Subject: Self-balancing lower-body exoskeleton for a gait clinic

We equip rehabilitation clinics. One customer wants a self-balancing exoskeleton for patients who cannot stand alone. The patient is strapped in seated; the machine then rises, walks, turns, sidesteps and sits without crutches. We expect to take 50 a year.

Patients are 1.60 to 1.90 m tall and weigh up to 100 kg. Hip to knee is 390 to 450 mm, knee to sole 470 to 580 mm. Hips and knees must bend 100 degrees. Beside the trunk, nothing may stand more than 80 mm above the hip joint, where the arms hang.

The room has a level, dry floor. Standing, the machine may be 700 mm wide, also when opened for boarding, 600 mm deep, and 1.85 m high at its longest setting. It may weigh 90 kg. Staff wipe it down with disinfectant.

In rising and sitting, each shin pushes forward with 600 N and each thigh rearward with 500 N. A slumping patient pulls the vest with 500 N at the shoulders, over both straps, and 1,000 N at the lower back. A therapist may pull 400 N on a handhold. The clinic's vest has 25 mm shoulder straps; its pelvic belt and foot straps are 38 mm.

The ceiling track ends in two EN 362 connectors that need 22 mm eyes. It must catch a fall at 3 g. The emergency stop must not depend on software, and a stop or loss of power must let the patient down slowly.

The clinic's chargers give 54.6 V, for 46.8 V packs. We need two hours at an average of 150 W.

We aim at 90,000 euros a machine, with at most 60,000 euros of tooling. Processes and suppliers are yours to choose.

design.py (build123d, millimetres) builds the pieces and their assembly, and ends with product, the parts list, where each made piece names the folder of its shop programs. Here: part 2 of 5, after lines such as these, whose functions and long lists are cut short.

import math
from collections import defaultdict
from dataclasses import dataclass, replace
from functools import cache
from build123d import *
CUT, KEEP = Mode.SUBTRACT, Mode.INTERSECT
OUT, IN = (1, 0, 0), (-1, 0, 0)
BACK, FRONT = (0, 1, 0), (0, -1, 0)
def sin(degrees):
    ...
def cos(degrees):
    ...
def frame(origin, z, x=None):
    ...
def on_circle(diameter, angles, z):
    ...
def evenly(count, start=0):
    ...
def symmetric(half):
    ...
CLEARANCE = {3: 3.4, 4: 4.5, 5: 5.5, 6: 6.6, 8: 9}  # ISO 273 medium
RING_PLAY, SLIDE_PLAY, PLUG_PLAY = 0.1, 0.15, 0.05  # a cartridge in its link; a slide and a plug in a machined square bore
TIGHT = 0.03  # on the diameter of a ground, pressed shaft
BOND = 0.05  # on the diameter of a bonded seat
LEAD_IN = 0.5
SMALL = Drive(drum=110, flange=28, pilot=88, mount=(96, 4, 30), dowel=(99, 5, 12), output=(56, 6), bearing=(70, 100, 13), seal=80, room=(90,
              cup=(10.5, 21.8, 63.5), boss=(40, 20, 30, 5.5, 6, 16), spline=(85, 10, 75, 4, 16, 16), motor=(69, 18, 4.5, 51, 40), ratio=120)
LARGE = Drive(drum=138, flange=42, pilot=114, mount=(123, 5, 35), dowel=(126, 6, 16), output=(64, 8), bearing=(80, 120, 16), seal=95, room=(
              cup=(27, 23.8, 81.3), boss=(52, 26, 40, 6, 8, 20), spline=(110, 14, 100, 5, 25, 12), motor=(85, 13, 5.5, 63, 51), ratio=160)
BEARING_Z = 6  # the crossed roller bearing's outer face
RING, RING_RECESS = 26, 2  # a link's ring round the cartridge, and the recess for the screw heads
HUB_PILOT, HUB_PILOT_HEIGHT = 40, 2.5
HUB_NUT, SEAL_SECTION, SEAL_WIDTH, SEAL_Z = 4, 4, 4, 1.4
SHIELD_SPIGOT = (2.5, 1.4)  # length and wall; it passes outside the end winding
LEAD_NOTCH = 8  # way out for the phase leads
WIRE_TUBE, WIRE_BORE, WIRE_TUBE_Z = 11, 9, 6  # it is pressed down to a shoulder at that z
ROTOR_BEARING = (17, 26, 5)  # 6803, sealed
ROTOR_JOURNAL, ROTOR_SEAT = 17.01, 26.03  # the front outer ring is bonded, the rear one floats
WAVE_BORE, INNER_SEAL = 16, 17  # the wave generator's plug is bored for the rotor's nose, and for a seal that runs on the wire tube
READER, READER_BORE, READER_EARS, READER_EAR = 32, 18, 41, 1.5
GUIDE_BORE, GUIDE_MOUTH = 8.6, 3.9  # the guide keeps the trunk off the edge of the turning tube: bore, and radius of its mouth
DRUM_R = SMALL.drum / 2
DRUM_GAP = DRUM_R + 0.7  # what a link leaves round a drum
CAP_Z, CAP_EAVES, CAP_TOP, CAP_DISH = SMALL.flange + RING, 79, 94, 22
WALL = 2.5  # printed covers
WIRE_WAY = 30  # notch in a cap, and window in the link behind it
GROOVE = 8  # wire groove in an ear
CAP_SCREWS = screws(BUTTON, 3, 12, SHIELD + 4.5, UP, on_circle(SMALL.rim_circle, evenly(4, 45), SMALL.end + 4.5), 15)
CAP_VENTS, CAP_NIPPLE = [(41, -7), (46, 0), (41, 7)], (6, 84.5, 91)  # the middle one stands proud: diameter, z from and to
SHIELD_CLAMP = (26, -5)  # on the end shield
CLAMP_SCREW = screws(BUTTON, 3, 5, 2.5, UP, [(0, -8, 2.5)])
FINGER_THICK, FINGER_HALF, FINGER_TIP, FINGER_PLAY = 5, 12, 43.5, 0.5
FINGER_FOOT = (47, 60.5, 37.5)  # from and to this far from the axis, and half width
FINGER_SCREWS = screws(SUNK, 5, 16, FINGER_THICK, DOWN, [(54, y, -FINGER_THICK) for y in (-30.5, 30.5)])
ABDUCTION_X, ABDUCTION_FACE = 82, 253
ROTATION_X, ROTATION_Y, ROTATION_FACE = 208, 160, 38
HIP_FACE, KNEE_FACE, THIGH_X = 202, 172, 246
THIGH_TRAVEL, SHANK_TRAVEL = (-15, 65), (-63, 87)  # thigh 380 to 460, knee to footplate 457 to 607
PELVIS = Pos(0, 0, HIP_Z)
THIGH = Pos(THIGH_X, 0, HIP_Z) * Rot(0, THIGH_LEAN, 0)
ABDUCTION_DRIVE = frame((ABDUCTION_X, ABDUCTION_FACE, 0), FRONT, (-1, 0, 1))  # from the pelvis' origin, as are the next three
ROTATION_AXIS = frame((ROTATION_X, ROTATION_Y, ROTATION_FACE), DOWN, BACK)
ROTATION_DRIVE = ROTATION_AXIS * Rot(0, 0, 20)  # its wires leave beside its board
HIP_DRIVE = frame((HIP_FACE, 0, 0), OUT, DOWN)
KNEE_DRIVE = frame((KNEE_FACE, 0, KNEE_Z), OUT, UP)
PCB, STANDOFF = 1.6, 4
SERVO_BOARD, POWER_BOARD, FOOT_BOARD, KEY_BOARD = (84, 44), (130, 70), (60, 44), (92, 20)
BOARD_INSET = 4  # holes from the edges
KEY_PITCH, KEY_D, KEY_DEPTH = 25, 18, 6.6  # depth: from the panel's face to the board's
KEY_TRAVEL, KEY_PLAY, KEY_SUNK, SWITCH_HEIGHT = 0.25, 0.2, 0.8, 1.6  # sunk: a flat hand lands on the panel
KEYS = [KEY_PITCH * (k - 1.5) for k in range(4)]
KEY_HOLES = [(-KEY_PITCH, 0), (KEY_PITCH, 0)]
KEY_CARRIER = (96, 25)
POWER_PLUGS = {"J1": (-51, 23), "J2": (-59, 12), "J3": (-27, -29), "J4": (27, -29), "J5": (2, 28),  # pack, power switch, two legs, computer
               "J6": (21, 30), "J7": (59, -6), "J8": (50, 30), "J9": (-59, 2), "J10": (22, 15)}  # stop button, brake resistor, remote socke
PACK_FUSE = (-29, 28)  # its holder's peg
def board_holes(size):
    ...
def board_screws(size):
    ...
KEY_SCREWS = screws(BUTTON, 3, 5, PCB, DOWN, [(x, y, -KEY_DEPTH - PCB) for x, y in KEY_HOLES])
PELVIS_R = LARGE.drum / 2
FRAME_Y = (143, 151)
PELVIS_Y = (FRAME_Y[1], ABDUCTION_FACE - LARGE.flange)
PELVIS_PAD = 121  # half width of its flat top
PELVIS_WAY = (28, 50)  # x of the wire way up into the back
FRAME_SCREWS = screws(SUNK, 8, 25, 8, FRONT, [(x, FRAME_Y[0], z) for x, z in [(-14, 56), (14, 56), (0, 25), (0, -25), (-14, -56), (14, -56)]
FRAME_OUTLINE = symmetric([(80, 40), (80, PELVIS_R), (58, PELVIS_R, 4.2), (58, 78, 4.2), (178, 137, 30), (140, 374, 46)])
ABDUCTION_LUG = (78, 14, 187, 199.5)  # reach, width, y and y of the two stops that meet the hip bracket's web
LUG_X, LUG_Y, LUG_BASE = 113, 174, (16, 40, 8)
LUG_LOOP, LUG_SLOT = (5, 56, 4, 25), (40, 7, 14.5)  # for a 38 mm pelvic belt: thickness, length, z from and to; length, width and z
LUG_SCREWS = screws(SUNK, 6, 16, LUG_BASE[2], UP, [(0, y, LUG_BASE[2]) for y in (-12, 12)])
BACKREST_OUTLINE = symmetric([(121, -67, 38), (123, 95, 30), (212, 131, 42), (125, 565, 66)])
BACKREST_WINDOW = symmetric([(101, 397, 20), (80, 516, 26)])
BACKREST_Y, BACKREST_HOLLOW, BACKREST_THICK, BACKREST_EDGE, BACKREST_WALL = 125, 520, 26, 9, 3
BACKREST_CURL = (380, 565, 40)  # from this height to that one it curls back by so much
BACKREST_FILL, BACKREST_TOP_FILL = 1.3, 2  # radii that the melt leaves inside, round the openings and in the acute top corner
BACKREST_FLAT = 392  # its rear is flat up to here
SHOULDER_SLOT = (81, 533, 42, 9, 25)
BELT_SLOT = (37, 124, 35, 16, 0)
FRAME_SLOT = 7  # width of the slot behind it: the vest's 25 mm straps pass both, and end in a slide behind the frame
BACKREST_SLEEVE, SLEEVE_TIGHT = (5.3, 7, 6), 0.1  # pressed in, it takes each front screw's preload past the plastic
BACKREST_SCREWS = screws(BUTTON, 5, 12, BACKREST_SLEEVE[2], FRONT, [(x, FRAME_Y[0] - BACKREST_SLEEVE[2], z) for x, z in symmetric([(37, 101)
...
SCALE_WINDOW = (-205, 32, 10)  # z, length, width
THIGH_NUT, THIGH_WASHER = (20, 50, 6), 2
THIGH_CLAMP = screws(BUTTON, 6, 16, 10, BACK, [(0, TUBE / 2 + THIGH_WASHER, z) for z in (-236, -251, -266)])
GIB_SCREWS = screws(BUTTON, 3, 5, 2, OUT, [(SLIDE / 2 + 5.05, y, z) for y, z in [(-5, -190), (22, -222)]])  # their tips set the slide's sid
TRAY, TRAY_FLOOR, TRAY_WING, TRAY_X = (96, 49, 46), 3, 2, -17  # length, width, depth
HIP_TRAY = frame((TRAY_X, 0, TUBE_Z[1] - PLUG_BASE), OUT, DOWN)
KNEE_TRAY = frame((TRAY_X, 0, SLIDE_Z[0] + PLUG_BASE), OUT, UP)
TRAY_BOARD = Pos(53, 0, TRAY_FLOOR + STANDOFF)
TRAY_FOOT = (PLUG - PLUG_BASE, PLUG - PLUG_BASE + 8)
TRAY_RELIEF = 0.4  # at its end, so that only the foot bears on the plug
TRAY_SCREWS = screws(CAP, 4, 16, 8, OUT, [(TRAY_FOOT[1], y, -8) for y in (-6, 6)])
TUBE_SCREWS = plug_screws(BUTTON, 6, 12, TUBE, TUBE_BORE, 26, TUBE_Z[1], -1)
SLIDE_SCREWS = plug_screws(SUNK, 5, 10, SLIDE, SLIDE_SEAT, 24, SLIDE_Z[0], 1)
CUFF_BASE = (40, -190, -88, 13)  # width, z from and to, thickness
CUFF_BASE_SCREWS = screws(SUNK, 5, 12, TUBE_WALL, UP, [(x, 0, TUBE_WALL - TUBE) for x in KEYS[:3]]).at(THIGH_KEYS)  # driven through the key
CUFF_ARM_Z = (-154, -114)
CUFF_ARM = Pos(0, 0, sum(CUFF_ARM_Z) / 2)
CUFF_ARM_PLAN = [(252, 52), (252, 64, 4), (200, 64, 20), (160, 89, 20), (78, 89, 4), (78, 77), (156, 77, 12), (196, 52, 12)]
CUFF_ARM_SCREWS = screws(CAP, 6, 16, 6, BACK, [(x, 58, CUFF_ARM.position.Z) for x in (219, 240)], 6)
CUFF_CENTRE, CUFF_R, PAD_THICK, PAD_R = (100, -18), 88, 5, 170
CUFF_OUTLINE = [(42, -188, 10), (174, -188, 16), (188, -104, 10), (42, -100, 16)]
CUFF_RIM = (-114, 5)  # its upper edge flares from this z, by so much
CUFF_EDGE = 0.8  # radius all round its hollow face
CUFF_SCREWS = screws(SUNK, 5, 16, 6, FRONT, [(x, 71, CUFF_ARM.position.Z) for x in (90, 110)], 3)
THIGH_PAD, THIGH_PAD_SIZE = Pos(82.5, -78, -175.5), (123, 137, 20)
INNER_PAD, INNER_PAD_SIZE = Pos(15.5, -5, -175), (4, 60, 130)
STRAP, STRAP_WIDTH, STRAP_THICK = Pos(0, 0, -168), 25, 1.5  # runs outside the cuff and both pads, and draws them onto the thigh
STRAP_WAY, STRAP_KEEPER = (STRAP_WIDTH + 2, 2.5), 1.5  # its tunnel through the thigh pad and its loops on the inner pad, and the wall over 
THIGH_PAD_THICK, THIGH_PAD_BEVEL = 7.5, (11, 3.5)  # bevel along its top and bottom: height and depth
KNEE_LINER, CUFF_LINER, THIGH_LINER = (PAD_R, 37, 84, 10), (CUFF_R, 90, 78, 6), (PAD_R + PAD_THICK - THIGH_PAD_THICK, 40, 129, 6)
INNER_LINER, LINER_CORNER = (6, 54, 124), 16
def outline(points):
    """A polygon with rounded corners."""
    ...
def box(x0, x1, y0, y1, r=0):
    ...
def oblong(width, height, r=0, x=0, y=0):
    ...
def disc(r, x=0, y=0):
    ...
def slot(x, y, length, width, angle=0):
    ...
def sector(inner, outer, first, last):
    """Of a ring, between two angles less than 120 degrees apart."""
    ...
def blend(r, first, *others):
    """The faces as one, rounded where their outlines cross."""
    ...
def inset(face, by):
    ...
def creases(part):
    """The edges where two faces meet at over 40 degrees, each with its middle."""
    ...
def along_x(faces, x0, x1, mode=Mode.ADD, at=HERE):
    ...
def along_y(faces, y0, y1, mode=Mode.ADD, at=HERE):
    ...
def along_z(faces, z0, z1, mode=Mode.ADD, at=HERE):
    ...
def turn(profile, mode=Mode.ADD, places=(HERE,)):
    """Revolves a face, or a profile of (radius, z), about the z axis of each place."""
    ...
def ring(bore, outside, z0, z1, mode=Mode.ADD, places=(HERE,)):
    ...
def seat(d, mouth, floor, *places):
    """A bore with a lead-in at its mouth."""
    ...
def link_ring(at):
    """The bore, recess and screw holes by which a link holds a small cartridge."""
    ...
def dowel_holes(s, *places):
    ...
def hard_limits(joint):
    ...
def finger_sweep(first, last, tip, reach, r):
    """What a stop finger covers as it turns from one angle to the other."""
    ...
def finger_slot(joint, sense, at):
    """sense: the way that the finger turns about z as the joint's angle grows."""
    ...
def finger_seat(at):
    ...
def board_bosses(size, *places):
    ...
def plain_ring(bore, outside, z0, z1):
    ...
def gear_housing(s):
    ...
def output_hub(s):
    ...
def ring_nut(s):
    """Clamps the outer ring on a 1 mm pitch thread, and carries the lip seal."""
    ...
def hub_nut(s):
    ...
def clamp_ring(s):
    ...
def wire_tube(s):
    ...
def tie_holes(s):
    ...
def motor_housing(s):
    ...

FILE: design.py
def end_shield(s):
    r, pilot, race = s.spline[0] / 2, s.motor[0] / 2, ROTOR_SEAT / 2
    nose, inside = s.rim - SHIELD_SPIGOT[0], pilot - SHIELD_SPIGOT[1]
    with BuildPart() as shield:
        turn([(race, s.rim - 12, 0.3), (18.5, s.rim - 12, 0.5), (18.5, s.rim - 4.4), (24.5, s.rim - 4.4), (24.5, s.rim - 0.5), (inside, s.rim - 0.5), (inside, nose), (pilot, nose, 0.3), (pilot, s.rim),
              (r, s.rim), (r, s.end, 0.8), (READER / 2 + 0.05, s.end, 0.3), (READER / 2 + 0.05, s.rim - 6), (11.5, s.rim - 6), (11.5, s.rim - 6.8), (race, s.rim - 6.8)])
        along_z(oblong(6, LEAD_NOTCH, 0, pilot), nose, s.rim - 0.5, CUT)
        s.shield_screws.clear()
        tie_holes(s)
        s.reader_screws.tap()
        x, y = SHIELD_CLAMP
        CLAMP_SCREW.at(Pos(x, y, s.end), Pos(x, -y, s.end) * Rot(0, 0, 180)).tap()  # for a left and for a right leg
        if s is SMALL:
            CAP_SCREWS.clear()
    return shield.part


def rotor_shaft(s):
    bore, journal, nose, drum = WIRE_TUBE / 2 + 0.5, ROTOR_JOURNAL / 2, (WAVE_BORE + TIGHT) / 2, (s.motor[4] - BOND) / 2
    z, tip = s.motor_z, s.spline_z + SEAL_WIDTH + 0.2
    with BuildPart() as shaft:
        turn([(bore, tip), (nose, tip, LEAD_IN), (nose, z - 0.3), (journal, z - 0.3), (journal, z + 6.6), (9.8, z + 6.6), (9.8, z + 7.5), (drum + 1.5, z + 7.5),
              (drum + 1.5, s.stack_z), (drum, s.stack_z), (drum, s.rim - 13, LEAD_IN), (9.8, s.rim - 13), (9.8, s.rim - 12), (journal, s.rim - 12), (journal, s.rim - 3.5, 0.3), (bore, s.rim - 3.5)])
    return shaft.part


def make_small_gear_housing():
    return gear_housing(SMALL)


def make_small_output_hub():
    return output_hub(SMALL)


def make_small_ring_nut():
    return ring_nut(SMALL)


def make_small_hub_nut():
    return hub_nut(SMALL)


def make_small_clamp_ring():
    return clamp_ring(SMALL)


def make_small_wire_tube():
    return wire_tube(SMALL)


def make_small_motor_housing():
    return motor_housing(SMALL)


def make_small_end_shield():
    return end_shield(SMALL)


def make_small_rotor_shaft():
    return rotor_shaft(SMALL)


def make_large_gear_housing():
    return gear_housing(LARGE)


def make_large_output_hub():
    return output_hub(LARGE)


def make_large_ring_nut():
    return ring_nut(LARGE)


def make_large_hub_nut():
    return hub_nut(LARGE)


def make_large_clamp_ring():
    return clamp_ring(LARGE)


def make_large_wire_tube():
    return wire_tube(LARGE)


def make_large_motor_housing():
    return motor_housing(LARGE)


def make_large_end_shield():
    return end_shield(LARGE)


def make_large_rotor_shaft():
    return rotor_shaft(LARGE)


def make_drum_cap():
    def dome(wall):
        return outline([(0, CAP_Z), (DRUM_R - wall, CAP_Z), (DRUM_R - wall, CAP_EAVES + 4 - 0.7 * wall, 8 - wall), (CAP_DISH + 8, CAP_TOP - wall, 36), (0, CAP_TOP - wall)])
    with BuildPart() as cap:
        turn(dome(0))
        turn(dome(WALL), CUT)
        ring(0, 9, SMALL.end, CAP_TOP - 3, places=[Pos(p) for p in on_circle(SMALL.rim_circle, evenly(4, 45), 0)])
        turn(dome(0), KEEP)
        turn([(0, CAP_TOP - 5), (CAP_DISH, CAP_TOP - 5), (CAP_DISH + 3, CAP_TOP - 2), (0, CAP_TOP - 2)])
        turn([(0, CAP_TOP - 3), (CAP_DISH - 2, CAP_TOP - 3), (CAP_DISH, CAP_TOP), (0, CAP_TOP)], CUT)  # dish in the middle
        along_x(box(-WIRE_WAY / 2, WIRE_WAY / 2, CAP_Z - 5, 73.5, 3), 46, DRUM_R + 1, CUT)
        ring(0, *CAP_NIPPLE, places=[Pos(CAP_VENTS[1])])
        along_z([disc(1.75, x, y) for x, y in CAP_VENTS], SMALL.end, CAP_TOP, CUT)
        CAP_SCREWS.clear()
    return cap.part


def make_trunk_guide():
    bore, r = GUIDE_BORE / 2, READER_BORE / 2 - 0.2
    with BuildPart() as guide:
        along_z(oblong(8, READER_EARS + 8, 2), READER_EAR, 2 * READER_EAR)
        along_z(oblong(8, READER_EARS - 18.4), 0, READER_EAR)
        along_z(oblong(10, GUIDE_BORE + 2 * GUIDE_MOUTH), 0, 2 * READER_EAR, CUT)
        turn(outline([(bore, -3), (r, -3), (r, 0), (r + 2, 0), (r + 2, 1), (bore, 1, GUIDE_MOUTH)]))
        SMALL.reader_screws.at(Pos(0, 0, -SMALL.end)).clear()
    return guide.part


def make_stop_finger():
    near, far, half = FINGER_FOOT
    with BuildPart() as finger:
        along_z(box(near, far, -half, half, 6) - disc(DRUM_GAP), -FINGER_THICK, 0)
        along_z(finger_sweep(0, 0, FINGER_TIP, far - 1, 3.3), -FINGER_THICK, 0)
        along_z([disc(1.6, DRUM_R - 1.2, s * (FINGER_HALF + 1.6)) for s in (-1, 1)], -FINGER_THICK, 0, CUT)  # cutter reliefs
        FINGER_SCREWS.clear()
    return finger.part


# ================================================================ Cartridge: bought pieces
def circular_spline(s):
    with BuildPart() as spline:
        ring(s.cup[2] + 0.1, s.spline[0], s.spline_z, s.motor_z)
        s.spline_screws.clear()
        s.tie_screws.tap(s.spline[1])
    return spline.part


def flexspline(s):
    z, r, boss = s.cup[0], s.cup[2] / 2 - 0.2, s.boss[0] / 2
    with BuildPart() as cup:
        turn([(s.boss[1] / 2, z), (boss, z), (boss, z + 0.4), (r - 0.4, z + 0.4, 2.6), (r - 0.4, s.spline_z - 1), (r, s.spline_z), (r, s.motor_z),
              (r - 1.1, s.motor_z), (r - 1.1, z + 1.1, 2.3), (boss, z + 1.1), (boss, z + s.boss[3]), (s.boss[1] / 2, z + s.boss[3])])
        s.cup_screws.clear()
    return cup.part


def wave_generator(s):
    with BuildPart() as plug:
        ring(WAVE_BORE, s.cup[2] - 3, s.spline_z, s.motor_z - 0.3)
        ring(0, INNER_SEAL, s.spline_z, s.spline_z + SEAL_WIDTH, CUT)
        ring(s.cup[2] - 15, s.cup[2] - 8, s.motor_z - 2, s.motor_z, CUT)  # between the races of its thin bearing
    return plug.part


def roller_ring(s, outer):
    bore, outside, width = s.bearing
    track, middle, vee = (bore + outside) / 4 + (0.25 if outer else -0.25), BEARING_Z + width / 2, width / 4
    wall = (outside if outer else bore) / 2
    with BuildPart() as race:
        turn([(wall, BEARING_Z, 0.6), (wall, s.shoulder, 0.6), (track, s.shoulder), (track, middle + vee), ((bore + outside) / 4 + vee + 0.05 * outer, middle), (track, middle - vee), (track, BEARING_Z)])
    return race.part


def lip_seal(shaft, outside):
    """Its lip points along z, toward the grease."""
    r, case = shaft / 2, outside / 2
    with BuildPart() as seal:
        turn([(case, 0), (case, SEAL_WIDTH), (case - 1, SEAL_WIDTH), (case - 1, 1), (r + 1.6, 1), (r + 0.8, 3.2), (r - 0.3, 2.8), (r + 0.8, 0)])
    return seal.part


def stator(s):
    outside, stack, winding, gap, _ = s.motor
    with BuildPart() as wound:
        ring(gap, outside, s.stack_z, s.stack_z + stack)
        low, high = s.stack_z - winding, s.stack_z + stack + winding - 0.5
        turn([(gap / 2 + 1.3, low, 1.5), (outside / 2 - 2.2, low, 1.5), (outside / 2 - 2.2, high, 1), (gap / 2 + 1.3, high, 1)])
    return wound.part


def rotor(s):
    return plain_ring(s.motor[4], s.motor[3] - 1.2, s.stack_z, s.stack_z + s.motor[1])


def make_encoder_reader():
    with BuildPart() as reader:
        ring(READER_BORE, READER, -3, 0)
        along_z([oblong(8, 13, 2, 0, y * (READER_EARS / 2 - 2.5)) for y in (-1, 1)], 0, READER_EAR)
        SMALL.reader_screws.at(Pos(0, 0, -SMALL.end)).clear()
    return reader.part


def make_motor_code_ring():
    with BuildPart() as code:
        turn([(ROTOR_BEARING[0] / 2 + 0.02, -7.5), (15, -7.5), (15, -3.5), (10.5, -3.5), (10.5, -5.5), (ROTOR_BEARING[0] / 2 + 0.02, -5.5)])
    return code.part


def ball_ring(size, outer):
    bore, outside, width = size
    split = bore + 0.32 * (outside - bore)
    return plain_ring(split + 0.1, outside, 0, width) if outer else plain_ring(bore, split, 0, width)


# ================================================================ Pelvis and back
def reflected(place, axis=1):
    """The place of the right-hand copy, for a piece that is symmetric across its own x (0), y (1) or z (2)."""
    plane = Plane(place)
    flip = lambda v, sign=1: Vector(-v.X, v.Y, v.Z) * sign
    return frame(flip(plane.origin), flip(plane.z_dir, -1 if axis == 2 else 1), flip(plane.x_dir, -1 if axis == 0 else 1))


def pair(place, axis=1):
    return place, reflected(place, axis)


def pelvis_face():
    return slot(0, 0, 2 * (ABDUCTION_X + PELVIS_R), 2 * PELVIS_R)


def make_pelvis_beam():
    floor = LARGE.flange + RING - RING_RECESS
    reach, width, *lug_y = ABDUCTION_LUG
    top, bottom = ROTATION_FACE - SMALL.flange, ROTATION_FACE - CAP_Z
    lugs = [Pos(s * ABDUCTION_X, 0) * Rot(0, 0, s * angle) * (box(s * 50, s * 90, z, z + width) & disc(reach)).face()
            for angle, z in zip(hard_limits("hip abduction"), (bottom - width, top)) for s in (-1, 1)]
    with BuildPart() as beam:
        along_y(blend(8.5, pelvis_face(), outline(symmetric([(PELVIS_PAD, 0), (PELVIS_PAD, PELVIS_R, 1), (ABDUCTION_X, PELVIS_R)]))), *PELVIS_Y)
        along_y(blend(3.2, pelvis_face(), *lugs), *lug_y)
        seat(LARGE.pilot, LARGE.flange, floor, *pair(ABDUCTION_DRIVE))
        ring(0, LARGE.drum - 5, floor, floor + 40, CUT, pair(ABDUCTION_DRIVE))
        along_y([box(s * PELVIS_WAY[0], s * PELVIS_WAY[1], 25, 80) for s in (-1, 1)], PELVIS_Y[0], PELVIS_Y[0] + 24, CUT)
        LARGE.mount_screws.at(*pair(ABDUCTION_DRIVE)).clear()
        dowel_holes(LARGE, *pair(ABDUCTION_DRIVE))
        FRAME_SCREWS.tap()
        LUG_SCREWS.at(*pair(Pos(LUG_X, LUG_Y, PELVIS_R))).tap(12)
    return beam.part


def make_tether_lug():
    r, half = TETHER_EYE / 2 + TETHER_RIM, TETHER_THICK / 2
    with BuildPart() as lug:
        along_x(outline([(0, TETHER_FOOT), (18, TETHER_FOOT, 4), (TETHER_REACH + r, -30, 8), (TETHER_REACH + r, r, r - 1), (0, r)]), -half, half)
        seat(TETHER_EYE, half, 0, *(frame((0, TETHER_REACH, 0), way) for way in (OUT, IN)))
        TETHER_SCREWS.tap()
    return lug.part


def make_belt_lug():
    (width, length, height), (thick, span, low, high) = LUG_BASE, LUG_LOOP
    base = box(-length / 2, length / 2, 0, height)
    with BuildPart() as lug:
        along_x(base, -width / 2, width / 2)
        along_x(outline(symmetric([(length / 2, 0), (length / 2, low, 3.2), (span / 2, height, 5), (span / 2, high, 8)])), width / 2, width / 2 + thick)
        along_x(slot(0, LUG_SLOT[2], *LUG_SLOT[:2]), 0, width, CUT)
        LUG_SCREWS.clear()
    return lug.part


def make_back_frame():
    with BuildPart() as plate:
        along_y([pelvis_face(), outline(FRAME_OUTLINE)], *FRAME_Y)
        along_y([disc(45, s * ABDUCTION_X) for s in (-1, 1)], FRAME_Y[0] + 2.5, FRAME_Y[1], CUT)  # room for the wires behind each motor
        along_y([slot(s * BELT_SLOT[0], *BELT_SLOT[1:3], FRAME_SLOT) for s in (-1, 1)], *FRAME_Y, CUT)
        along_y([slot(s.position.X, s.position.Z, *SHOULDER_FLOAT, 90) for s in SHOULDER_SCREWS.seats], *FRAME_Y, CUT)
        board_bosses(SERVO_BOARD, *pair(ABDUCTION_BOARD))
        board_bosses(POWER_BOARD, POWER_PLACE)
        for pattern in (FRAME_SCREWS, both_sides(STAY_SCREWS), TETHER_SCREWS.at(*pair(TETHER, 0)), ANCHOR_SCREWS.at(*pair(ANCHOR, 2)), both_sides(POST_SCREWS.at(HANDLE))):
            pattern.clear()
        for pattern in (BACKREST_SCREWS, CRADLE_SCREWS, COMPUTER_SCREWS.at(COMPUTER_PLACE), RESISTOR_SCREWS.at(RESISTOR_PLACE)):
            pattern.tap(8)
    return plate.part


def both_sides(pattern):
    return replace(pattern, seats=[copy for place in pattern.seats for copy in pair(place)])


def on_backrest(x, z, depth):
    """The point at a depth under the backrest's hollowed, curled front."""
    start, top, curl = BACKREST_CURL
    t = max(z - start, 0) / (top - start)
    r = BACKREST_HOLLOW + depth * math.hypot(1, 4 * curl * t**3 / (top - start))
    return x, BACKREST_Y - BACKREST_HOLLOW + curl * t**4 + math.sqrt(r * r - x * x), z


def backrest_slab(*depths):
    sections = []
    for z in range(-80, 600, 30):
        front, rear = ([on_backrest(x, z, depth) for x in (-230, 0, 230)] for depth in depths)
        sections.append(Wire([Edge.make_three_point_arc(*front), Edge.make_line(front[2], rear[2]), Edge.make_three_point_arc(*rear[::-1]), Edge.make_line(rear[0], front[0])]))
    return Solid.make_loft(sections)


def stay_rooms(wall):
    """What the backrest leaves free for both stays."""
    front, r = FRAME_Y[0] - STAY_THICK, STAY_RADIUS + STAY_THICK
    knee = STAY_BEND_Z + r * sin(STAY_ANGLE / 2) / cos(STAY_ANGLE / 2)
    side = outline([(front, 250), (front, knee, r), (front + 120 * sin(STAY_ANGLE), knee + 120 * cos(STAY_ANGLE)), (220, 250)])
    plan = [(106, 250), (180, 250), (180, 575), (44, 575), (44, 447, 10), (106, 385, 20)]
    with BuildPart() as rooms:
        along_y([inset(outline([(s * x, *rest) for x, *rest in plan]), -wall) for s in (-1, 1)], 100, 230)
        along_x(inset(side, -wall - STAY_PLAY), -200, 200, KEEP)
        floor = [edge for face in rooms.faces() if face.normal_at().Y < -0.5 for edge in face.edges()]
        fillet([edge for edge in floor if floor.count(edge) == 1], 1 + wall)
    return rooms.part


def backrest_openings(wall):
    openings = [oblong(ANCHOR_SIZE[0] + 2, ANCHOR_SIZE[1] + 2, 7, s * ANCHOR.position.X, ANCHOR.position.Z) for s in (-1, 1)]
    openings += [slot(s * x, z, length, width, -s * slant) for x, z, length, width, slant in (SHOULDER_SLOT, BELT_SLOT) for s in (-1, 1)]
    return [inset(face, -wall) for face in openings]


def backrest_body(wall):
    with BuildPart() as body:
        along_y(inset(outline(BACKREST_OUTLINE), wall) - inset(outline(BACKREST_WINDOW), -wall), 0, 300)
        add(backrest_slab(wall, BACKREST_THICK - wall), mode=KEEP)
        fillet([edge for face in body.faces().sort_by(SortBy.AREA)[-2:] for edge in face.edges()], BACKREST_EDGE - wall)
        along_x(outline([(FRAME_Y[0] - wall, -90), (FRAME_Y[0] - wall, BACKREST_FLAT - 8 + wall / 2), (FRAME_Y[0] + 20 - wall, BACKREST_FLAT + 12 + wall / 2), (200, -90)]), -200, 200, CUT)
        add(stay_rooms(wall), mode=CUT)
        along_y(backrest_openings(wall), 0, 300, CUT)
    return body.part


def backrest_holes(stock=0):
    r, wide, top, bottom = (BACKREST_SLEEVE[1] - stock) / 2, (BACKREST_COUNTERBORE - stock) / 2, BACKREST_SCREWS.sink, -BACKREST_SCREWS.grip
    turn([(0, bottom), (r, bottom), (r, BACKREST_LEDGE - DRILL_CONE * (wide - r)), (wide, BACKREST_LEDGE), (wide, top), (0, top)], CUT, BACKREST_SCREWS.seats)


def backrest_skin():
    """As it leaves the mould."""
    with BuildPart() as skin:
        add(backrest_body(0))
        backrest_holes(BACKREST_STOCK)
        ring(0, BACKREST_INSERT[0] - SLEEVE_TIGHT, -SHOULDER_SCREWS.grip - BACKREST_INSERT[1] - 1, 0, CUT, SHOULDER_SCREWS.seats)
    return skin.part


def make_backrest():
    r, reach = BACKREST_INSERT[0] / 2 + BACKREST_WALL, SHOULDER_SCREWS.grip + BACKREST_INSERT[1] + 1 + BACKREST_WALL
    boss = (BACKREST_COUNTERBORE - BACKREST_STOCK) / 2 + BACKREST_WALL
    rims, feet = backrest_openings(BACKREST_WALL + 0.1), [disc(boss + 0.1, s.position.X, s.position.Z) for s in BACKREST_SCREWS.seats]
    with BuildPart() as room:
        add(backrest_body(BACKREST_WALL))
        fillet([edge for edge, middle in creases(room.part) if middle.Z > BACKREST_CURL[1] - 12], BACKREST_TOP_FILL)
        fillet([edge for edge, (x, _, z) in creases(room.part) if any(rim.is_inside((x, z)) for rim in rims)], BACKREST_FILL)
        turn([(0, -10), (boss - 1, -10), (boss, 0), (boss, 40), (0, 40)], CUT, BACKREST_SCREWS.seats)
        fillet([edge for edge, (x, y, z) in creases(room.part) if y < FRAME_Y[0] - BACKREST_SLEEVE[2] and any(foot.is_inside((x, z)) for foot in feet)], BACKREST_FILL)
        turn(outline([(0, 0), (r, 0), (r, -reach, BACKREST_WALL), (0, -reach)]), CUT, SHOULDER_SCREWS.seats)
    with BuildPart() as backrest:
        add(backrest_skin())
        add(room.part, mode=CUT)
        backrest_holes()
    return backrest.part


def make_vent_plug():
    r, height = VENT_PLUG[0] / 2, VENT_PLUG[1]
    with BuildPart() as plug:
        turn([(0, 0), (r, 0), (r, height, 0.8), (0, height)])
    return plug.part


def stay_head():
    return outline(STAY_HEAD) - slot(*STAY_SLOT)


@cache
def make_left_shoulder_stay():
    bend, outside = Pos(0, FRAME_Y[0] + STAY_RADIUS, STAY_BEND_Z), STAY_RADIUS + STAY_THICK
    with BuildPart() as stay:
        along_y(outline(STAY_LEG), FRAME_Y[0] - STAY_THICK, FRAME_Y[0])
        along_x(sector(STAY_RADIUS, outside, 180 - STAY_ANGLE, 180), *STAY_X, at=bend)
        along_y(stay_head(), -outside, -STAY_RADIUS, at=bend * Rot(-STAY_ANGLE, 0, 0))
        STAY_SCREWS.tap(STAY_THICK)
    return stay.part


def make_anchor_frame():
    half = ANCHOR_SIZE[0] / 2
    with BuildPart() as anchor:
        along_y(oblong(*ANCHOR_SIZE, 6), -ANCHOR_DEPTHS[1], 0)
        along_z(outline([(-half, 0), (-half, -ANCHOR_DEPTHS[0]), (half, -ANCHOR_DEPTHS[1]), (half, 0)]), -100, 100, KEEP)
        for x, y in ANCHOR_BARS:
            along_y(oblong(*ANCHOR_SLOT, 3.2, x), -60, y + ANCHOR_BAR / 2 + 3, CUT)  # 3 mm behind the bar for the vest's webbing
        ANCHOR_SCREWS.tap()
        for pattern in BAR_SCREWS:
            pattern.clear()
    return anchor.part


def make_anchor_bar():
    half = ANCHOR_SLOT[1] / 2 - 0.05
    with BuildPart() as bar:
        turn([(0, -half), (ANCHOR_BAR / 2, -half, 1.5), (ANCHOR_BAR / 2, half, 1.5), (0, half)])
        for pattern in BAR_SCREWS:
            pattern.at(Pos(*ANCHOR_BARS[0]).inverse()).tap()
    return bar.part


def make_back_housing():
    skin = outline(HOUSING_OUTLINE)
    width, back, floor = TETHER_WELL
    with BuildPart() as housing:
        along_y(skin - inset(skin, HOUSING_WALL), 100, HOUSING_SEAM)
        for x, z in COVER_BOSSES:
            along_y(slot(x, z + math.copysign(15, z - 200), 42, 12, 90) & skin, HOUSING_SEAM - 12, HOUSING_SEAM)
        along_z(oblong(*HOUSING_PANEL[:2], 8, 0, HOUSING_PANEL[2]), HOUSING_TOP, HOUSING_TOP + HOUSING_PANEL[3])
        for x in (-TETHER.position.X, TETHER.position.X):
            well = box(x - width / 2, x + width / 2, floor, 420, 8)
            along_y(inset(well, -HOUSING_WALL) & skin, FRAME_Y[1] + 0.5, back + HOUSING_WALL)
            along_y(well, 100, back, CUT)
            along_y(oblong(TETHER_THICK + 1, 20, 0, x, floor), 100, FRAME_Y[1] + TETHER_REACH + TETHER_EYE / 2 + TETHER_RIM + 0.5, CUT)
        behind = disc(BACKREST_HOLLOW + BACKREST_THICK + 1, 0, BACKREST_Y - BACKREST_HOLLOW) & box(-250, 250, 0, FRAME_Y[0] + 0.5)
        along_z(behind, 0, 400, CUT)  # follows the backrest
        along_z(box(-66, 66, 100, FRAME_Y[1] + 0.5), 60, 90, CUT)  # over the frame's neck
        along_z(box(-STAY_LEG[3][0] - 1, STAY_LEG[3][0] + 1, 100, FRAME_Y[0] + 0.5), 300, 400, CUT)  # behind the stays
        along_z(box(-HOUSING_CORNER[0], HOUSING_CORNER[0], 100, FRAME_Y[0] + 0.5), HOUSING_LIP, 400, CUT)
        along_z([box(s * PELVIS_WAY[0], s * PELVIS_WAY[1], 100, PELVIS_Y[0] + 26) for s in (-1, 1)], 60, 90, CUT)
        HANDLE_SCREWS.at(*pair(HANDLE, 2)).clear()
        ring(0, INSERT[0], -COVER_SCREWS.grip - 8, 0, CUT, COVER_SCREWS.seats)
    return housing.part


def back_cover_body(wall):
    skin = inset(outline(HOUSING_OUTLINE), wall)
    with BuildPart() as body:
        along_y(skin, HOUSING_SEAM, COVER_BACK - wall)
        along_z(outline(symmetric([(HOUSING_CORNER[0], 0), (HOUSING_CORNER[0], COVER_BACK - COVER_BEVEL[1] - wall), (COVER_BEVEL[0], COVER_BACK - wall)])), 0, 400, KEEP)
    return body.part


def vents(x, z):
    along_y([slot(x + (k - (VENT_COUNT - 1) / 2) * VENT_PITCH, z, *VENT, 90) for k in range(VENT_COUNT)], COVER_BACK - HOUSING_WALL, COVER_BACK, CUT)

def make_back_cover():
    inner, skin = COVER_BACK - HOUSING_WALL, outline(HOUSING_OUTLINE)
    with BuildPart() as cover:
        add(back_cover_body(0))
        add(back_cover_body(HOUSING_WALL), mode=CUT)
        along_y(inset(skin, -1) - inset(skin, SEAM_GROOVE[1]), HOUSING_SEAM, HOUSING_SEAM + SEAM_GROOVE[0], CUT)
        vents(*VENT_ROWS[0])
        along_y([disc(6, x, z) for x, z in COVER_BOSSES], HOUSING_SEAM, inner)
        along_y(oblong(HATCH[0] + 34, HATCH[1] + 14, 12, 0, HATCH_Z), inner - 8, inner)  # ledge for the hatch
        along_y(inset(hatch_face(), -0.4), inner, COVER_BACK, CUT)
        along_y(oblong(*HATCH, 6, 0, HATCH_Z), inner - 8, inner, CUT)
        for place, (d, depth) in ((STOP_PLACE, STOP_WELL), (SWITCH_PLACE, SWITCH_WELL), (CHARGE_PLACE, SWITCH_WELL)):
            ring(0, d + 5, -2, depth - 2, places=[place])
            ring(0, d, 0, depth, CUT, [place])
            ring(0, 16.2, -2, 0, CUT, [place])
        ring(0, 8.2, -HOUSING_WALL, 0, CUT, [REMOTE_PLACE])
        key_holes(BACK_KEYS)
        COVER_SCREWS.clear(COVER_FLOAT)
        ring(0, INSERT[0], -12, 0, CUT, HATCH_SCREWS.seats)
    return cover.part


def hatch_face():
    return oblong(HATCH[0] + 28, HATCH[1] + 8, 10, 0, HATCH_Z)


def make_battery_hatch():
    inner, side = COVER_BACK - HOUSING_WALL, HATCH[0] / 2
    ledge, grip = inner - 8, (-40, HATCH_Z + 60)
    catch = [(side - 1.4, inner), (side - 1.4, ledge - 4), (side - 0.4, ledge - 4), (side + 0.6, ledge - 0.8), (side - 0.2, ledge), (side - 0.2, inner)]
    with BuildPart() as hatch:
        along_y(hatch_face(), inner, COVER_BACK)
        vents(*VENT_ROWS[1])
        along_y([oblong(190, 3, 1, 0, HATCH_Z + z) for z in (-50, 0, 50)] + [oblong(3, 140, 1, x, HATCH_Z) for x in (-60, 0, 60)], BATTERY_Y + BATTERY[1], COVER_BACK - 1)  # ribs keep the pack in
        along_y(oblong(160, 2.4, 0, 0, HATCH_Z - HATCH[1] / 2 + 1.5), ledge, inner)  # with its screws out, it rests on this tongue and two catches hold it
        along_z([outline([(s * x, y) for x, y in catch]) for s in (-1, 1)], HATCH_Z + 50, HATCH_Z + 62)
        along_y(oblong(54, 26, 6, *grip), inner - 14, inner)
        along_y(oblong(50, 22, 4, *grip), inner - 12, inner, CUT)
        along_y(oblong(50, 16, 4, grip[0], grip[1] - 3), inner, COVER_BACK, CUT)
        HATCH_SCREWS.clear()
    return hatch.part


def make_battery_cradle():
    width, _, height = BATTERY
    floor, rim = BATTERY_Z - height / 2 - CRADLE_PLAY, BATTERY_Y + CRADLE_RIM
    pocket = oblong(width + 2 * CRADLE_PLAY, height + 2 * CRADLE_PLAY, 5, 0, BATTERY_Z)
    with BuildPart() as cradle:
        along_y(oblong(width + 8, height + 8, 9, 0, BATTERY_Z), BATTERY_Y - 3, rim)
        along_y(oblong(216, height + 8, 6, 0, BATTERY_Z), BATTERY_Y - 3, BATTERY_Y + 4)
        along_y([slot(x - math.copysign(2, x), z, 18, 14) for x, z in CRADLE_LEGS], FRAME_Y[1], BATTERY_Y + 4)
        along_y(pocket, BATTERY_Y, rim, CUT)
        loft([Plane.XZ.offset(2 * CRADLE_FLARE - rim) * pocket, Plane.XZ.offset(-rim) * inset(pocket, -CRADLE_FLARE)], mode=CUT)
        end, under = BATTERY_Y + CRADLE_SHELF, BATTERY_Z - height / 2 - 4
        along_x(outline([(BATTERY_Y, under), (end, under), (end, floor - CRADLE_FLARE), (end - 2 * CRADLE_FLARE, floor), (BATTERY_Y, floor)]), 10 - width / 2, width / 2 - 10)
        along_z(slot(PACK_KEY[0], BATTERY_Y + 22, 48, PACK_KEY[1] - 3, 90), floor, floor + PACK_KEY[2])
        along_y([oblong(45, height - 30, 10, x, BATTERY_Z) for x in (-40, 40)], BATTERY_Y - 3, BATTERY_Y, CUT)
        x, y, z = PACK_TIE - (0, 0, PACK_LEAD / 2)
        front, foot = BATTERY_Y - 3, BATTERY_Z + height / 2 + 2
        along_x(outline([(front, foot), (front + 12, foot), (front + 12, z - 8, 4), (y + 8, z), (y - 6, z), (y - 6, z - 4), (y + 6, z - 4), (front, z - 14, 4)]), x - 4, x + 4)
        CRADLE_SCREWS.clear()
    return cradle.part


def make_battery():
    with BuildPart() as pack:
        along_y(oblong(BATTERY[0], BATTERY[2], 6), 0, BATTERY[1])
        along_z(oblong(22, 11, 1, *BATTERY_SOCKET), BATTERY[2] / 2 - 11, BATTERY[2] / 2, CUT)  # XT90 socket
        ring(0, 4.5, BATTERY[2] / 2 - 11, BATTERY[2] / 2, places=[Pos(*BATTERY_SOCKET) * pin for pin in either_side(5.5)])
        along_z(oblong(7.5, 7.5, 0, *STATUS_SOCKET), BATTERY[2] / 2 - 7, BATTERY[2] / 2, CUT)  # Micro-Fit socket
        along_y(oblong(PACK_KEY[1], 2 * PACK_KEY[2], 0, PACK_KEY[0], -BATTERY[2] / 2), 0, BATTERY[1], CUT)
    return pack.part


def make_computer():
    length, width, height = COMPUTER
    with BuildPart() as computer:
        along_z(oblong(length + 22, width, 4), 0, 3)
        along_z(oblong(length, width, 3), 3, height)
        along_z([oblong(4, width + 2, 0, x) for x in range(-48, 49, 8)], height - 7, height, CUT)  # fins
        along_x(oblong(16.5, 7.5, 0, *COMPUTER_SOCKET), -length / 2, 7 - length / 2, CUT)  # Micro-Fit socket
        COMPUTER_SCREWS.clear()
    return computer.part


def make_stop_button():
    with BuildPart() as button:
        turn([(0, -28), (7.5, -28), (7.5, -9.5), (8, -9.5), (8, 0), (10, 0), (10, 5), (6, 5), (6, 13), (20, 13), (20, 27, 4), (0, 27)])
    return button.part


def make_power_switch():
    with BuildPart() as switch:
        turn([(0, -25), (7.5, -25), (7.5, -9.5), (8, -9.5), (8, 0), (9, 0), (9, 1.5, 0.5), (0, 1.5)])
    return switch.part


def make_remote_socket():
    with BuildPart() as socket:
        turn([(0, -14), (3.5, -14), (3.5, -9), (4, -9), (4, 0), (6, 0), (6, 2, 0.5), (3.3, 2), (3.3, -6), (2.7, -6), (2.7, 1), (0, 1)])
    return socket.part


def make_charge_socket():
    with BuildPart() as socket:
        turn([(0, -CHARGE_DEPTH), (7, -CHARGE_DEPTH), (7, -9.5), (8, -9.5), (8, 0), (9.5, 0), (9.5, 2, 0.5), (6, 2), (6, -10), (4.5, -10), (4.5, -2), (0, -2)])
        ring(0, 1.6, -8, 0, CUT, [Pos(p) for p in on_circle(4.8, evenly(3, 90), 0)])
    return socket.part


def make_brake_resistor():
    length, width, height = RESISTOR
    with BuildPart() as resistor:
        along_x(outline(symmetric([(width / 2, 0), (width / 2, height, 3)])), -length / 2, length / 2)
        along_z([oblong(10, 8, 0, s.position.X, s.position.Y) for s in RESISTOR_SCREWS.seats], 0, RESISTOR_SCREWS.grip)
        RESISTOR_SCREWS.clear()
    return resistor.part


def handle_loop():
    """A whole ring, of which the handle is one half."""
    thick, wide = HANDLE_SECTION
    with BuildPart() as loop:
        along_y(oblong(2 * HANDLE_HEIGHT, HANDLE_SPAN + thick, 12 + thick) - oblong(2 * (HANDLE_HEIGHT - thick), HANDLE_SPAN - thick, 12), -wide / 2, wide / 2)
        fillet([edge for face in loop.faces().filter_by(Axis.Y) for edge in face.edges()], HANDLE_ROUND)
    return loop.part


def make_handle():
    with BuildPart() as handle:
        add(handle_loop())
        split(bisect_by=Plane.YZ)
        HANDLE_SCREWS.tap()
    return handle.part


def make_handle_post():
    with BuildPart() as post:
        along_x(outline([(POST_FOOT, -POST[1] / 2), (13, -POST[1] / 2, 8), (13, POST[1] / 2, 8), (POST_FOOT, POST[1] / 2)]), -HOUSING_WALL - POST[0], -HOUSING_WALL - 0.1)
        along_x(box(POST_FOOT + 18, 1, -45, 45, 10), -20, 0, CUT)
        HANDLE_SCREWS.clear()
        POST_SCREWS.tap()
    return post.part


# ================================================================ Key pads: z = 0 is the face of a 3 mm panel
def key_holes(at):
    ring(0, KEY_D + 0.4, -3, 0, CUT, [at * Pos(x, 0) for x in KEYS])


def make_key():
    with BuildPart() as key:
        foot, rim = SWITCH_HEIGHT - KEY_DEPTH, -3 - KEY_PLAY
        turn([(0, foot), (KEY_D / 2 + 1, foot), (KEY_D / 2 + 1, rim), (KEY_D / 2, rim), (KEY_D / 2, -KEY_SUNK, 0.5), (2.5, -KEY_SUNK), (2.5, -KEY_SUNK - 1.5), (0, -KEY_SUNK - 1.5)])
    return key.part


def make_key_switch():
    with BuildPart() as switch:
        along_z(oblong(5.2, 5.2, 0.5), 0, 1)
        ring(0, 2.1, 0.5 - KEY_TRAVEL, 1, CUT)
    return switch.part


def make_key_carrier():
    with BuildPart() as carrier:
        along_z(oblong(*KEY_CARRIER, 2), -KEY_DEPTH, -3)
        ring(0, KEY_D + 2.6, -KEY_DEPTH, -3, CUT, [Pos(x, 0) for x in KEYS])
        along_z([oblong(10, 12, 0, s * KEY_CARRIER[0] / 2) for s in (-1, 1)], -KEY_DEPTH, -3, CUT)
        KEY_SCREWS.tap()
    return carrier.part


def bare_board(size, holes):
    with BuildPart() as board:
        along_z(oblong(*size), 0, PCB)
        ring(0, 3.2, 0, PCB, CUT, [Pos(x, y) for x, y in holes])
    return board.part


def make_key_board():
    return bare_board(KEY_BOARD, KEY_HOLES)


def make_servo_board():
    return bare_board(SERVO_BOARD, board_holes(SERVO_BOARD))


def make_power_board():
    with BuildPart() as board:
        add(bare_board(POWER_BOARD, board_holes(POWER_BOARD)))
        ring(0, 2.4, 0, PCB, CUT, [Pos(PACK_FUSE)])
        ring(0, 3.5, 0, PCB, CUT, [Pos(POWER_PLUGS["J1"]) * wire for wire in either_side(7)])
    return board.part


def make_foot_board():
    return bare_board(FOOT_BOARD, board_holes(FOOT_BOARD))


# ================================================================ Hip
@cache
def make_left_hip_bracket():
    top, bottom = ROTATION_FACE - SMALL.flange, ROTATION_FACE - CAP_Z
    x0, x1, z0, z1, floor = BRACKET_POCKET
    drum = disc(DRUM_GAP, ROTATION_X, ROTATION_Y)
    length, width = (size - 4 * BOARD_INSET for size in SERVO_BOARD)
    with BuildPart() as bracket:
        along_z(outline(BRACKET_PLAN) - drum, -BRACKET_HALF, BRACKET_HALF)
        along_z(outline(BRACKET_BOX_PLAN) - drum, -BRACKET_BOX, BRACKET_BOX)
        web = outline([(BRACKET_WEB, ROTATION_Y), (BRACKET_WEB, 200), (BRACKET_INNER, 220), (240, 220), BRACKET_PLAN[3], (BRACKET_PLAN[3][0], ROTATION_Y)])
        along_z(blend(8.5, disc(DRUM_R, ROTATION_X, ROTATION_Y), web), bottom, top)
        along_y(blend(8.5, disc(BRACKET_EAR_R, ABDUCTION_X), box(ABDUCTION_X, 148, -BRACKET_HALF, BRACKET_HALF)), ABDUCTION_FACE, BRACKET_BACK)
        link_ring(ROTATION_DRIVE)
        finger_seat(ROTATION_AXIS)
        seat(HUB_PILOT, 0, -BRACKET_EAR, ABDUCTION_DRIVE)
        along_y(box(x0, x1, z0, z1, 6.5), floor + STANDOFF, BRACKET_BACK, CUT)
        along_y([box(x0, x1, -length / 2, length / 2, 6.5), oblong(width, z1 - z0, 6.5, ROTATION_BOARD.position.X)], floor, floor + STANDOFF, CUT)  # the board lies on its four corners
        along_y(box(BRACKET_WINDOW, x1, z0, bottom - 2, 6.5), 205, floor + STANDOFF, CUT)
        along_y(box(ABDUCTION_X, x0 + 1, -GROOVE / 2, GROOVE / 2), BRACKET_BACK - GROOVE, BRACKET_BACK, CUT)
        board_screws(SERVO_BOARD).at(ROTATION_BOARD).tap()
        BRACKET_SCREWS.clear()
        BRACKET_COVER_SCREWS.tap()
    return bracket.part


def bracket_cover_body(wall):
    half, r = BRACKET_COVER_HALF - wall, PELVIS_R - wall
    plan = inset(outline(BRACKET_COVER_PLAN), wall)
    with BuildPart() as body:
        along_z(plan, -half, half)
        fillet([edge for face in body.faces().filter_by(Axis.Z) for edge in face.edges() if edge.center().Y > 160 and edge.center().X > 100], 8 - wall)
        dome = outline([(0, 0), (r, 0), (r, 14 - 0.7 * wall, 8 - wall), (24, BRACKET_DOME - ABDUCTION_FACE - wall, 60), (0, BRACKET_DOME - ABDUCTION_FACE - wall)])
        turn(dome, places=[frame((ABDUCTION_X, ABDUCTION_FACE, 0), BACK, IN)])
    return body.part


@cache
def make_left_bracket_cover():
    inner, front = ABDUCTION_X + PELVIS_R + 1, BRACKET_COVER_FRONT
    with BuildPart() as cover:
        add(bracket_cover_body(0))
        add(bracket_cover_body(WALL), mode=CUT)
        along_z([box(0, inner, 100, ABDUCTION_FACE + 0.3), box(0, 300, 100, front), box(ROTATION_X, 300, 100, BRACKET_COVER_LIP), disc(DRUM_GAP + 0.3, ROTATION_X, ROTATION_Y)], -80, 80, CUT)
        BRACKET_COVER_SCREWS.clear()
    return cover.part


def arm_plan(inner):
    beam = outline([(inner, -70), (ARM_X[2], -70), (ARM_X[2], 103, 8), (255, 150), (inner, 150)])
    return blend(ARM_FLARE, disc(DRUM_R, ROTATION_X, ROTATION_Y), beam)


@cache
def make_left_hip_arm():
    inner, plate, outer = ARM_X
    x0, x1, y0, y1, floor = ARM_POCKET
    with BuildPart() as arm:
        along_x(blend(8.5, disc(DRUM_R), box(0, 230, ARM_BOTTOM, ARM_TOP)), 140, plate)
        along_x(disc(DRUM_R), plate, HIP_FACE)
        along_x(outline([(40, -10), (64, ARM_BEAM_BOTTOM), (230, ARM_BEAM_BOTTOM), (230, ARM_TOP), (40, ARM_TOP)]) - disc(DRUM_GAP), HIP_FACE, outer)
        along_x(blend(8.5, disc(DRUM_R), box(0, 230, ARM_BEAM_BOTTOM, ARM_TOP)), plate, HIP_FACE)
        along_z(arm_plan(inner), -70, 70, KEEP)
        turn(outline([(0, 0), (ARM_WALL, 0, ARM_ROOT), (ARM_WALL, 110), (0, 110)]), CUT, [ROTATION_AXIS])
        along_x(outline([(ARM_END, -70), (ARM_END, ROTATION_FACE, ARM_ROOT), (240, ROTATION_FACE), (240, -70)]), 100, 300, CUT)
        finger_slot("hip rotation", 1, ROTATION_AXIS)
        finger_slot("hip flexion", -1, HIP_DRIVE)
        seat(HUB_PILOT, 0, -ARM_EAR, ROTATION_AXIS)
        seat(HUB_PILOT, 0, inner - HIP_FACE, HIP_DRIVE)
        along_z(box(x0, x1, y0, y1, 8.5), floor, ARM_TOP, CUT)
        along_z(box(ROTATION_X - GROOVE / 2 - 1, ROTATION_X + GROOVE / 2 + 1, y1 - 1, ROTATION_Y), ARM_TOP - GROOVE, ARM_TOP, CUT)
        along_x(box(0, y0 + 10, -GROOVE / 2, GROOVE / 2), inner, inner + GROOVE, CUT)
        along_x(box(y0 - 3, y1 - 4, -12, 24, 6.5), inner, x0 + 10, CUT)  # window from the pocket to the groove
        ARM_TOP_SCREWS.clear()
        ARM_HIP_SCREWS.clear()
        ARM_SOCKETS.tap()
        ARM_COVER_SCREWS.tap()
        ARM_LID_SCREWS.tap()
    return arm.part


@cache
def make_left_arm_cover():
    front, rear, top, outer = ARM_HOOD
    lid = ARM_TOP + WALL
    with BuildPart() as cover:
        along_x([disc(DRUM_R + 1), box(0, 91, ARM_BOTTOM - 3, lid)], ARM_COVER_X, ARM_X[0])
        along_z(arm_plan(ARM_COVER_X) - box(100, 300, -80, 45), ARM_TOP, lid)
        with BuildPart() as hood:
            along_x(outline([(front - 12, ARM_TOP + 0.2), (rear, ARM_TOP + 0.2), (rear, top, 6), (front + 4, top, 14)]), ARM_COVER_X, outer)
            fillet([edge for face in hood.faces().filter_by(Axis.X) for edge in face.edges() if edge.center().Z > lid], 3)
            along_x([disc(DRUM_R + 1.2), box(0, rear - WALL, 0, top - 4)], ARM_X[0], outer - 4, CUT)
            along_x([disc(DRUM_R + 1.2), box(-DRUM_R, ARM_HOOD_LIP, 0, top)], ARM_X[0], outer, CUT)
        ARM_COVER_SCREWS.clear()
        ARM_LID_SCREWS.clear()
    return cover.part


# ================================================================ Thigh
def head_plug(bore, face, way):
    with BuildPart() as plug:
        along_z(oblong(bore - PLUG_PLAY, bore - PLUG_PLAY, PLUG_CORNER), face, face + PLUG * way)
        fillet(plug.faces().sort_by(Axis((0, 0, 0), (0, 0, way)))[-1].edges(), PLUG_NOSE)
    return plug.part


def thigh_head(drive, tip, face, way, bore, pattern):
    """A ring round the cartridge on a block of the tube's section, which ends at z = face in a plug that points that way."""
    x0, x1, y0, y1 = HEAD_POCKET
    base, half = face + PLUG_BASE * way, TRAY[1] / 2 + 0.2
    front = [frame((s.position.X, -s.position.Y, s.position.Z), FRONT) for s in pattern.seats[4:]]  # the rear holes when it serves the other leg
    with BuildPart() as head:
        along_z(oblong(TUBE, TUBE, TUBE_CORNER), face, face - 50 * way)
        along_z([disc(DRUM_GAP), box(-60, tip, -60, 60)], -20, 100, CUT, drive)
        along_z(blend(8.5, disc(DRUM_R), box(0, 58, -TUBE / 2, TUBE / 2)), SMALL.flange, CAP_Z, at=drive)
        add(head_plug(bore, face, way))
        link_ring(drive)
        finger_seat(drive)
        along_z([box(TRAY_X - 4.3, TUBE, -half, half, 4.2), oblong(28, TUBE)], base, face + PLUG * way, CUT)  # for the tray, and the key pad or nut plate
        along_z(box(x0, x1, y0, y1, 5.5), face - 6 * way, base, CUT)
        along_z(box(HEAD_WAY, x1, -WIRE_WAY / 2, WIRE_WAY / 2, 6.2), face - 30 * way, face, CUT)
        replace(pattern, seats=pattern.seats + front).tap(bore / 2 - 22)
    return head.part


def make_hip_head():
    with BuildPart() as head:
        add(thigh_head(THIGH.inverse() * PELVIS * HIP_DRIVE, HIP_HEAD_TIP, TUBE_Z[1], -1, TUBE_BORE, TUBE_SCREWS))
        along_z([oblong(28, 24, 4.2, 0, s * TUBE / 2) for s in (-1, 1)], TUBE_Z[1] - PLUG_BASE, TUBE_Z[1], CUT)  # room for the key pad
        TRAY_SCREWS.at(HIP_TRAY).tap()
    return head.part


def make_knee_head():
    with BuildPart() as head:
        add(thigh_head(THIGH.inverse() * KNEE_DRIVE, KNEE_HEAD_TIP, SLIDE_Z[0], 1, SLIDE_SEAT, SLIDE_SCREWS))
        TRAY_SCREWS.at(KNEE_TRAY).tap()
    return head.part


@cache
def make_left_thigh_tube():
    z, length, width = SCALE_WINDOW
    with BuildPart() as tube:
        section = oblong(TUBE, TUBE, TUBE_CORNER)
        along_z(section - inset(section, TUBE_WALL), *TUBE_Z)
        key_holes(THIGH_KEYS)
        along_y(slot(0, z, length, width, 90), -TUBE, 0, CUT)
        TUBE_SCREWS.clear()
        THIGH_CLAMP.clear()
        CUFF_BASE_SCREWS.clear()
        ring(0, GIB_SCREWS.d, -6, 0, CUT, GIB_SCREWS.seats)
    return tube.part


def clamp_slot(across, heights, travel):
    """The slot in a slide whose ends meet the M6 clamp screws at both ends of its travel."""
    low, high = min(heights) + travel[0] - 3, max(heights) + travel[1] + 3
    return slot(across, (low + high) / 2, high - low, CLEARANCE[6], 90)


@cache
def make_left_thigh_slide():
    with BuildPart() as slide:
        section = oblong(SLIDE_STOCK, SLIDE_STOCK, SLIDE_CORNER)
        along_z((section & oblong(SLIDE, SLIDE)) - inset(section, SLIDE_WALL), *SLIDE_Z)
        along_z(oblong(SLIDE_SEAT, SLIDE_SEAT, PLUG_CORNER - 0.1), SLIDE_Z[0], SLIDE_Z[0] + PLUG + 1, CUT)
        along_y(box(-14, 14, -184, 0, 6), -SLIDE, 0, CUT)  # passes the key pad
        along_y(clamp_slot(0, [s.position.Z for s in THIGH_CLAMP.seats], THIGH_TRAVEL), 0, SLIDE, CUT)
        along_y([slot(0, z, 8, 1.2) for z in range(-280, -189, 10)], -SLIDE, 0.3 - SLIDE / 2, CUT)  # ticks, read in the window or at the tube's end
        SLIDE_SCREWS.clear()
    return slide.part


def thigh_clamp_face():
    return oblong(*THIGH_NUT[:2], 4, 0, THIGH_CLAMP.seats[1].position.Z)


def make_thigh_nut_plate():
    with BuildPart() as plate:
        along_y(thigh_clamp_face(), SLIDE_BORE / 2 - THIGH_NUT[2], SLIDE_BORE / 2)
        THIGH_CLAMP.tap()
    return plate.part


def make_thigh_washer_plate():
    with BuildPart() as plate:
        along_y(thigh_clamp_face(), TUBE / 2, TUBE / 2 + THIGH_WASHER)
        THIGH_CLAMP.clear()
    return plate.part


def make_board_tray():
    length, width, depth = TRAY
    inside = width / 2 - TRAY_WING
    with BuildPart() as tray:
        along_y(outline([(TRAY_RELIEF, 0), (TRAY_FOOT[0], 0), (TRAY_FOOT[0], -13), (TRAY_FOOT[1], -13), (TRAY_FOOT[1], 0), (length, 0), (length, depth, 4), (48, depth, 4), (48, TRAY_FLOOR + STANDOFF), (TRAY_RELIEF, TRAY_FLOOR + STANDOFF)]), -width / 2, width / 2)
        along_z(box(-1, length + 1, -inside, inside), TRAY_FLOOR + STANDOFF, depth, CUT)
        x, y = SERVO_BOARD[0] / 2 - 2 * BOARD_INSET + 0.5, SERVO_BOARD[1] / 2 - 2 * BOARD_INSET + 0.5
        along_z(outline(symmetric([(x, -21, 4), (x, -y, 2), (60, -y), (60, y), (x, y, 2), (x, 21, 4)])), -STANDOFF, 0, CUT, TRAY_BOARD)  # the board lies on its four corners
        board_screws(SERVO_BOARD).at(TRAY_BOARD).tap(TRAY_FLOOR + STANDOFF)
        TRAY_SCREWS.clear()
    return tray.part


@cache
def make_left_cuff_base():
    width, low, high, thick = CUFF_BASE
    with BuildPart() as base:
        along_y(box(-width / 2, width / 2, low, high, 6), TUBE / 2, TUBE / 2 + thick)
        CUFF_BASE_SCREWS.tap(thick)
        CUFF_ARM_SCREWS.at(THIGH.inverse() * PELVIS).tap(thick)
    return base.part


def make_cuff_arm():
    with BuildPart() as arm:
        along_z(outline(CUFF_ARM_PLAN), *CUFF_ARM_Z, at=CUFF_ARM.inverse())
        CUFF_ARM_SCREWS.at(CUFF_ARM.inverse()).clear()
        CUFF_SCREWS.at(CUFF_ARM.inverse()).tap(12)
    return arm.part


@cache
def make_left_thigh_cuff():
    x, y = CUFF_CENTRE
    with BuildPart() as cuff:
        r, (z, flare), top = CUFF_R + PAD_THICK, CUFF_RIM, CUFF_OUTLINE[3][1] + 1
        turn([(0, -200), (r, -200), (r, z), (r + flare, top), (0, top)], places=[Pos(x, y)])
        along_y(outline(CUFF_OUTLINE), 8, 90, KEEP)
        along_y(box(x - 20, x + 20, *CUFF_ARM_Z, 4), 66, CUFF_ARM_PLAN[5][1])
        along_z(disc(CUFF_R, x, y), -200, -90, CUT)
        fillet(cuff.faces().sort_by_distance((x, y + CUFF_R, CUFF_ARM.position.Z))[0].edges(), CUFF_EDGE)
        CUFF_SCREWS.clear()
    return cuff.part


def pad_section(start=0, end=PAD_THICK):
    """Between two depths of a shell that bulges toward -y, its crown on the origin."""
    r = PAD_R + PAD_THICK
    return disc(r - start, 0, r) - disc(r - end, 0, r)


def make_thigh_pad():
    (width, gap), z = STRAP_WAY, STRAP.position.Z - THIGH_PAD.position.Z
    r, half, (rise, deep) = PAD_R + PAD_THICK, THIGH_PAD_SIZE[1] / 2, THIGH_PAD_BEVEL
    with BuildPart() as pad:
        along_y(oblong(*THIGH_PAD_SIZE), -1, 30)
        along_z(pad_section(0, THIGH_PAD_THICK), -100, 100, KEEP)
        fillet([edge for face in pad.faces().sort_by(SortBy.AREA)[-2:] for edge in face.edges()], 1.2)
        for s in (-1, 1):
            turn([(r + deep, s * (half - 2 * rise)), (r + deep, s * (half + rise)), (r - 2 * deep, s * (half + rise))], CUT, [Pos(0, r)])
        along_z(pad_section(STRAP_KEEPER, STRAP_KEEPER + gap), z - width / 2, z + width / 2, CUT)
    return pad.part


def make_inner_pad():
    thick, width, height = INNER_PAD_SIZE
    (way, gap), z = STRAP_WAY, STRAP.position.Z - INNER_PAD.position.Z
    loop = box(-thick / 2 - gap - STRAP_KEEPER, 0, z - way / 2 - 3, z + way / 2 + 3, 1.5) - box(-thick / 2 - gap, -thick / 2, z - way / 2, z + way / 2)
    with BuildPart() as pad:
        along_x(oblong(width, height, 14), -thick / 2, thick / 2)
        fillet([edge for face in pad.faces().filter_by(Axis.X) for edge in face.edges()], 1.5)
        for y in (-22, 14):
            along_y(loop, y, y + 8)
    return pad.part


def liner(radius, angle, height, thick):
    """Lies in a shell that bulges toward -y, its crown on the origin."""
    with BuildPart() as foam:
        along_z(sector(radius - thick, radius, 270 - angle / 2, 270 + angle / 2), -height / 2, height / 2, at=Pos(0, radius))
        fillet(foam.edges().group_by(SortBy.LENGTH)[0], LINER_CORNER)
    return foam.part


def make_knee_liner():
    return liner(*KNEE_LINER)


def make_cuff_liner():
    return liner(*CUFF_LINER)


def make_thigh_liner():
    return liner(*THIGH_LINER)


def make_inner_liner():
    thick, width, height = INNER_LINER
    with BuildPart() as foam:
        along_x(oblong(width, height, LINER_CORNER), 0, thick)
    return foam.part
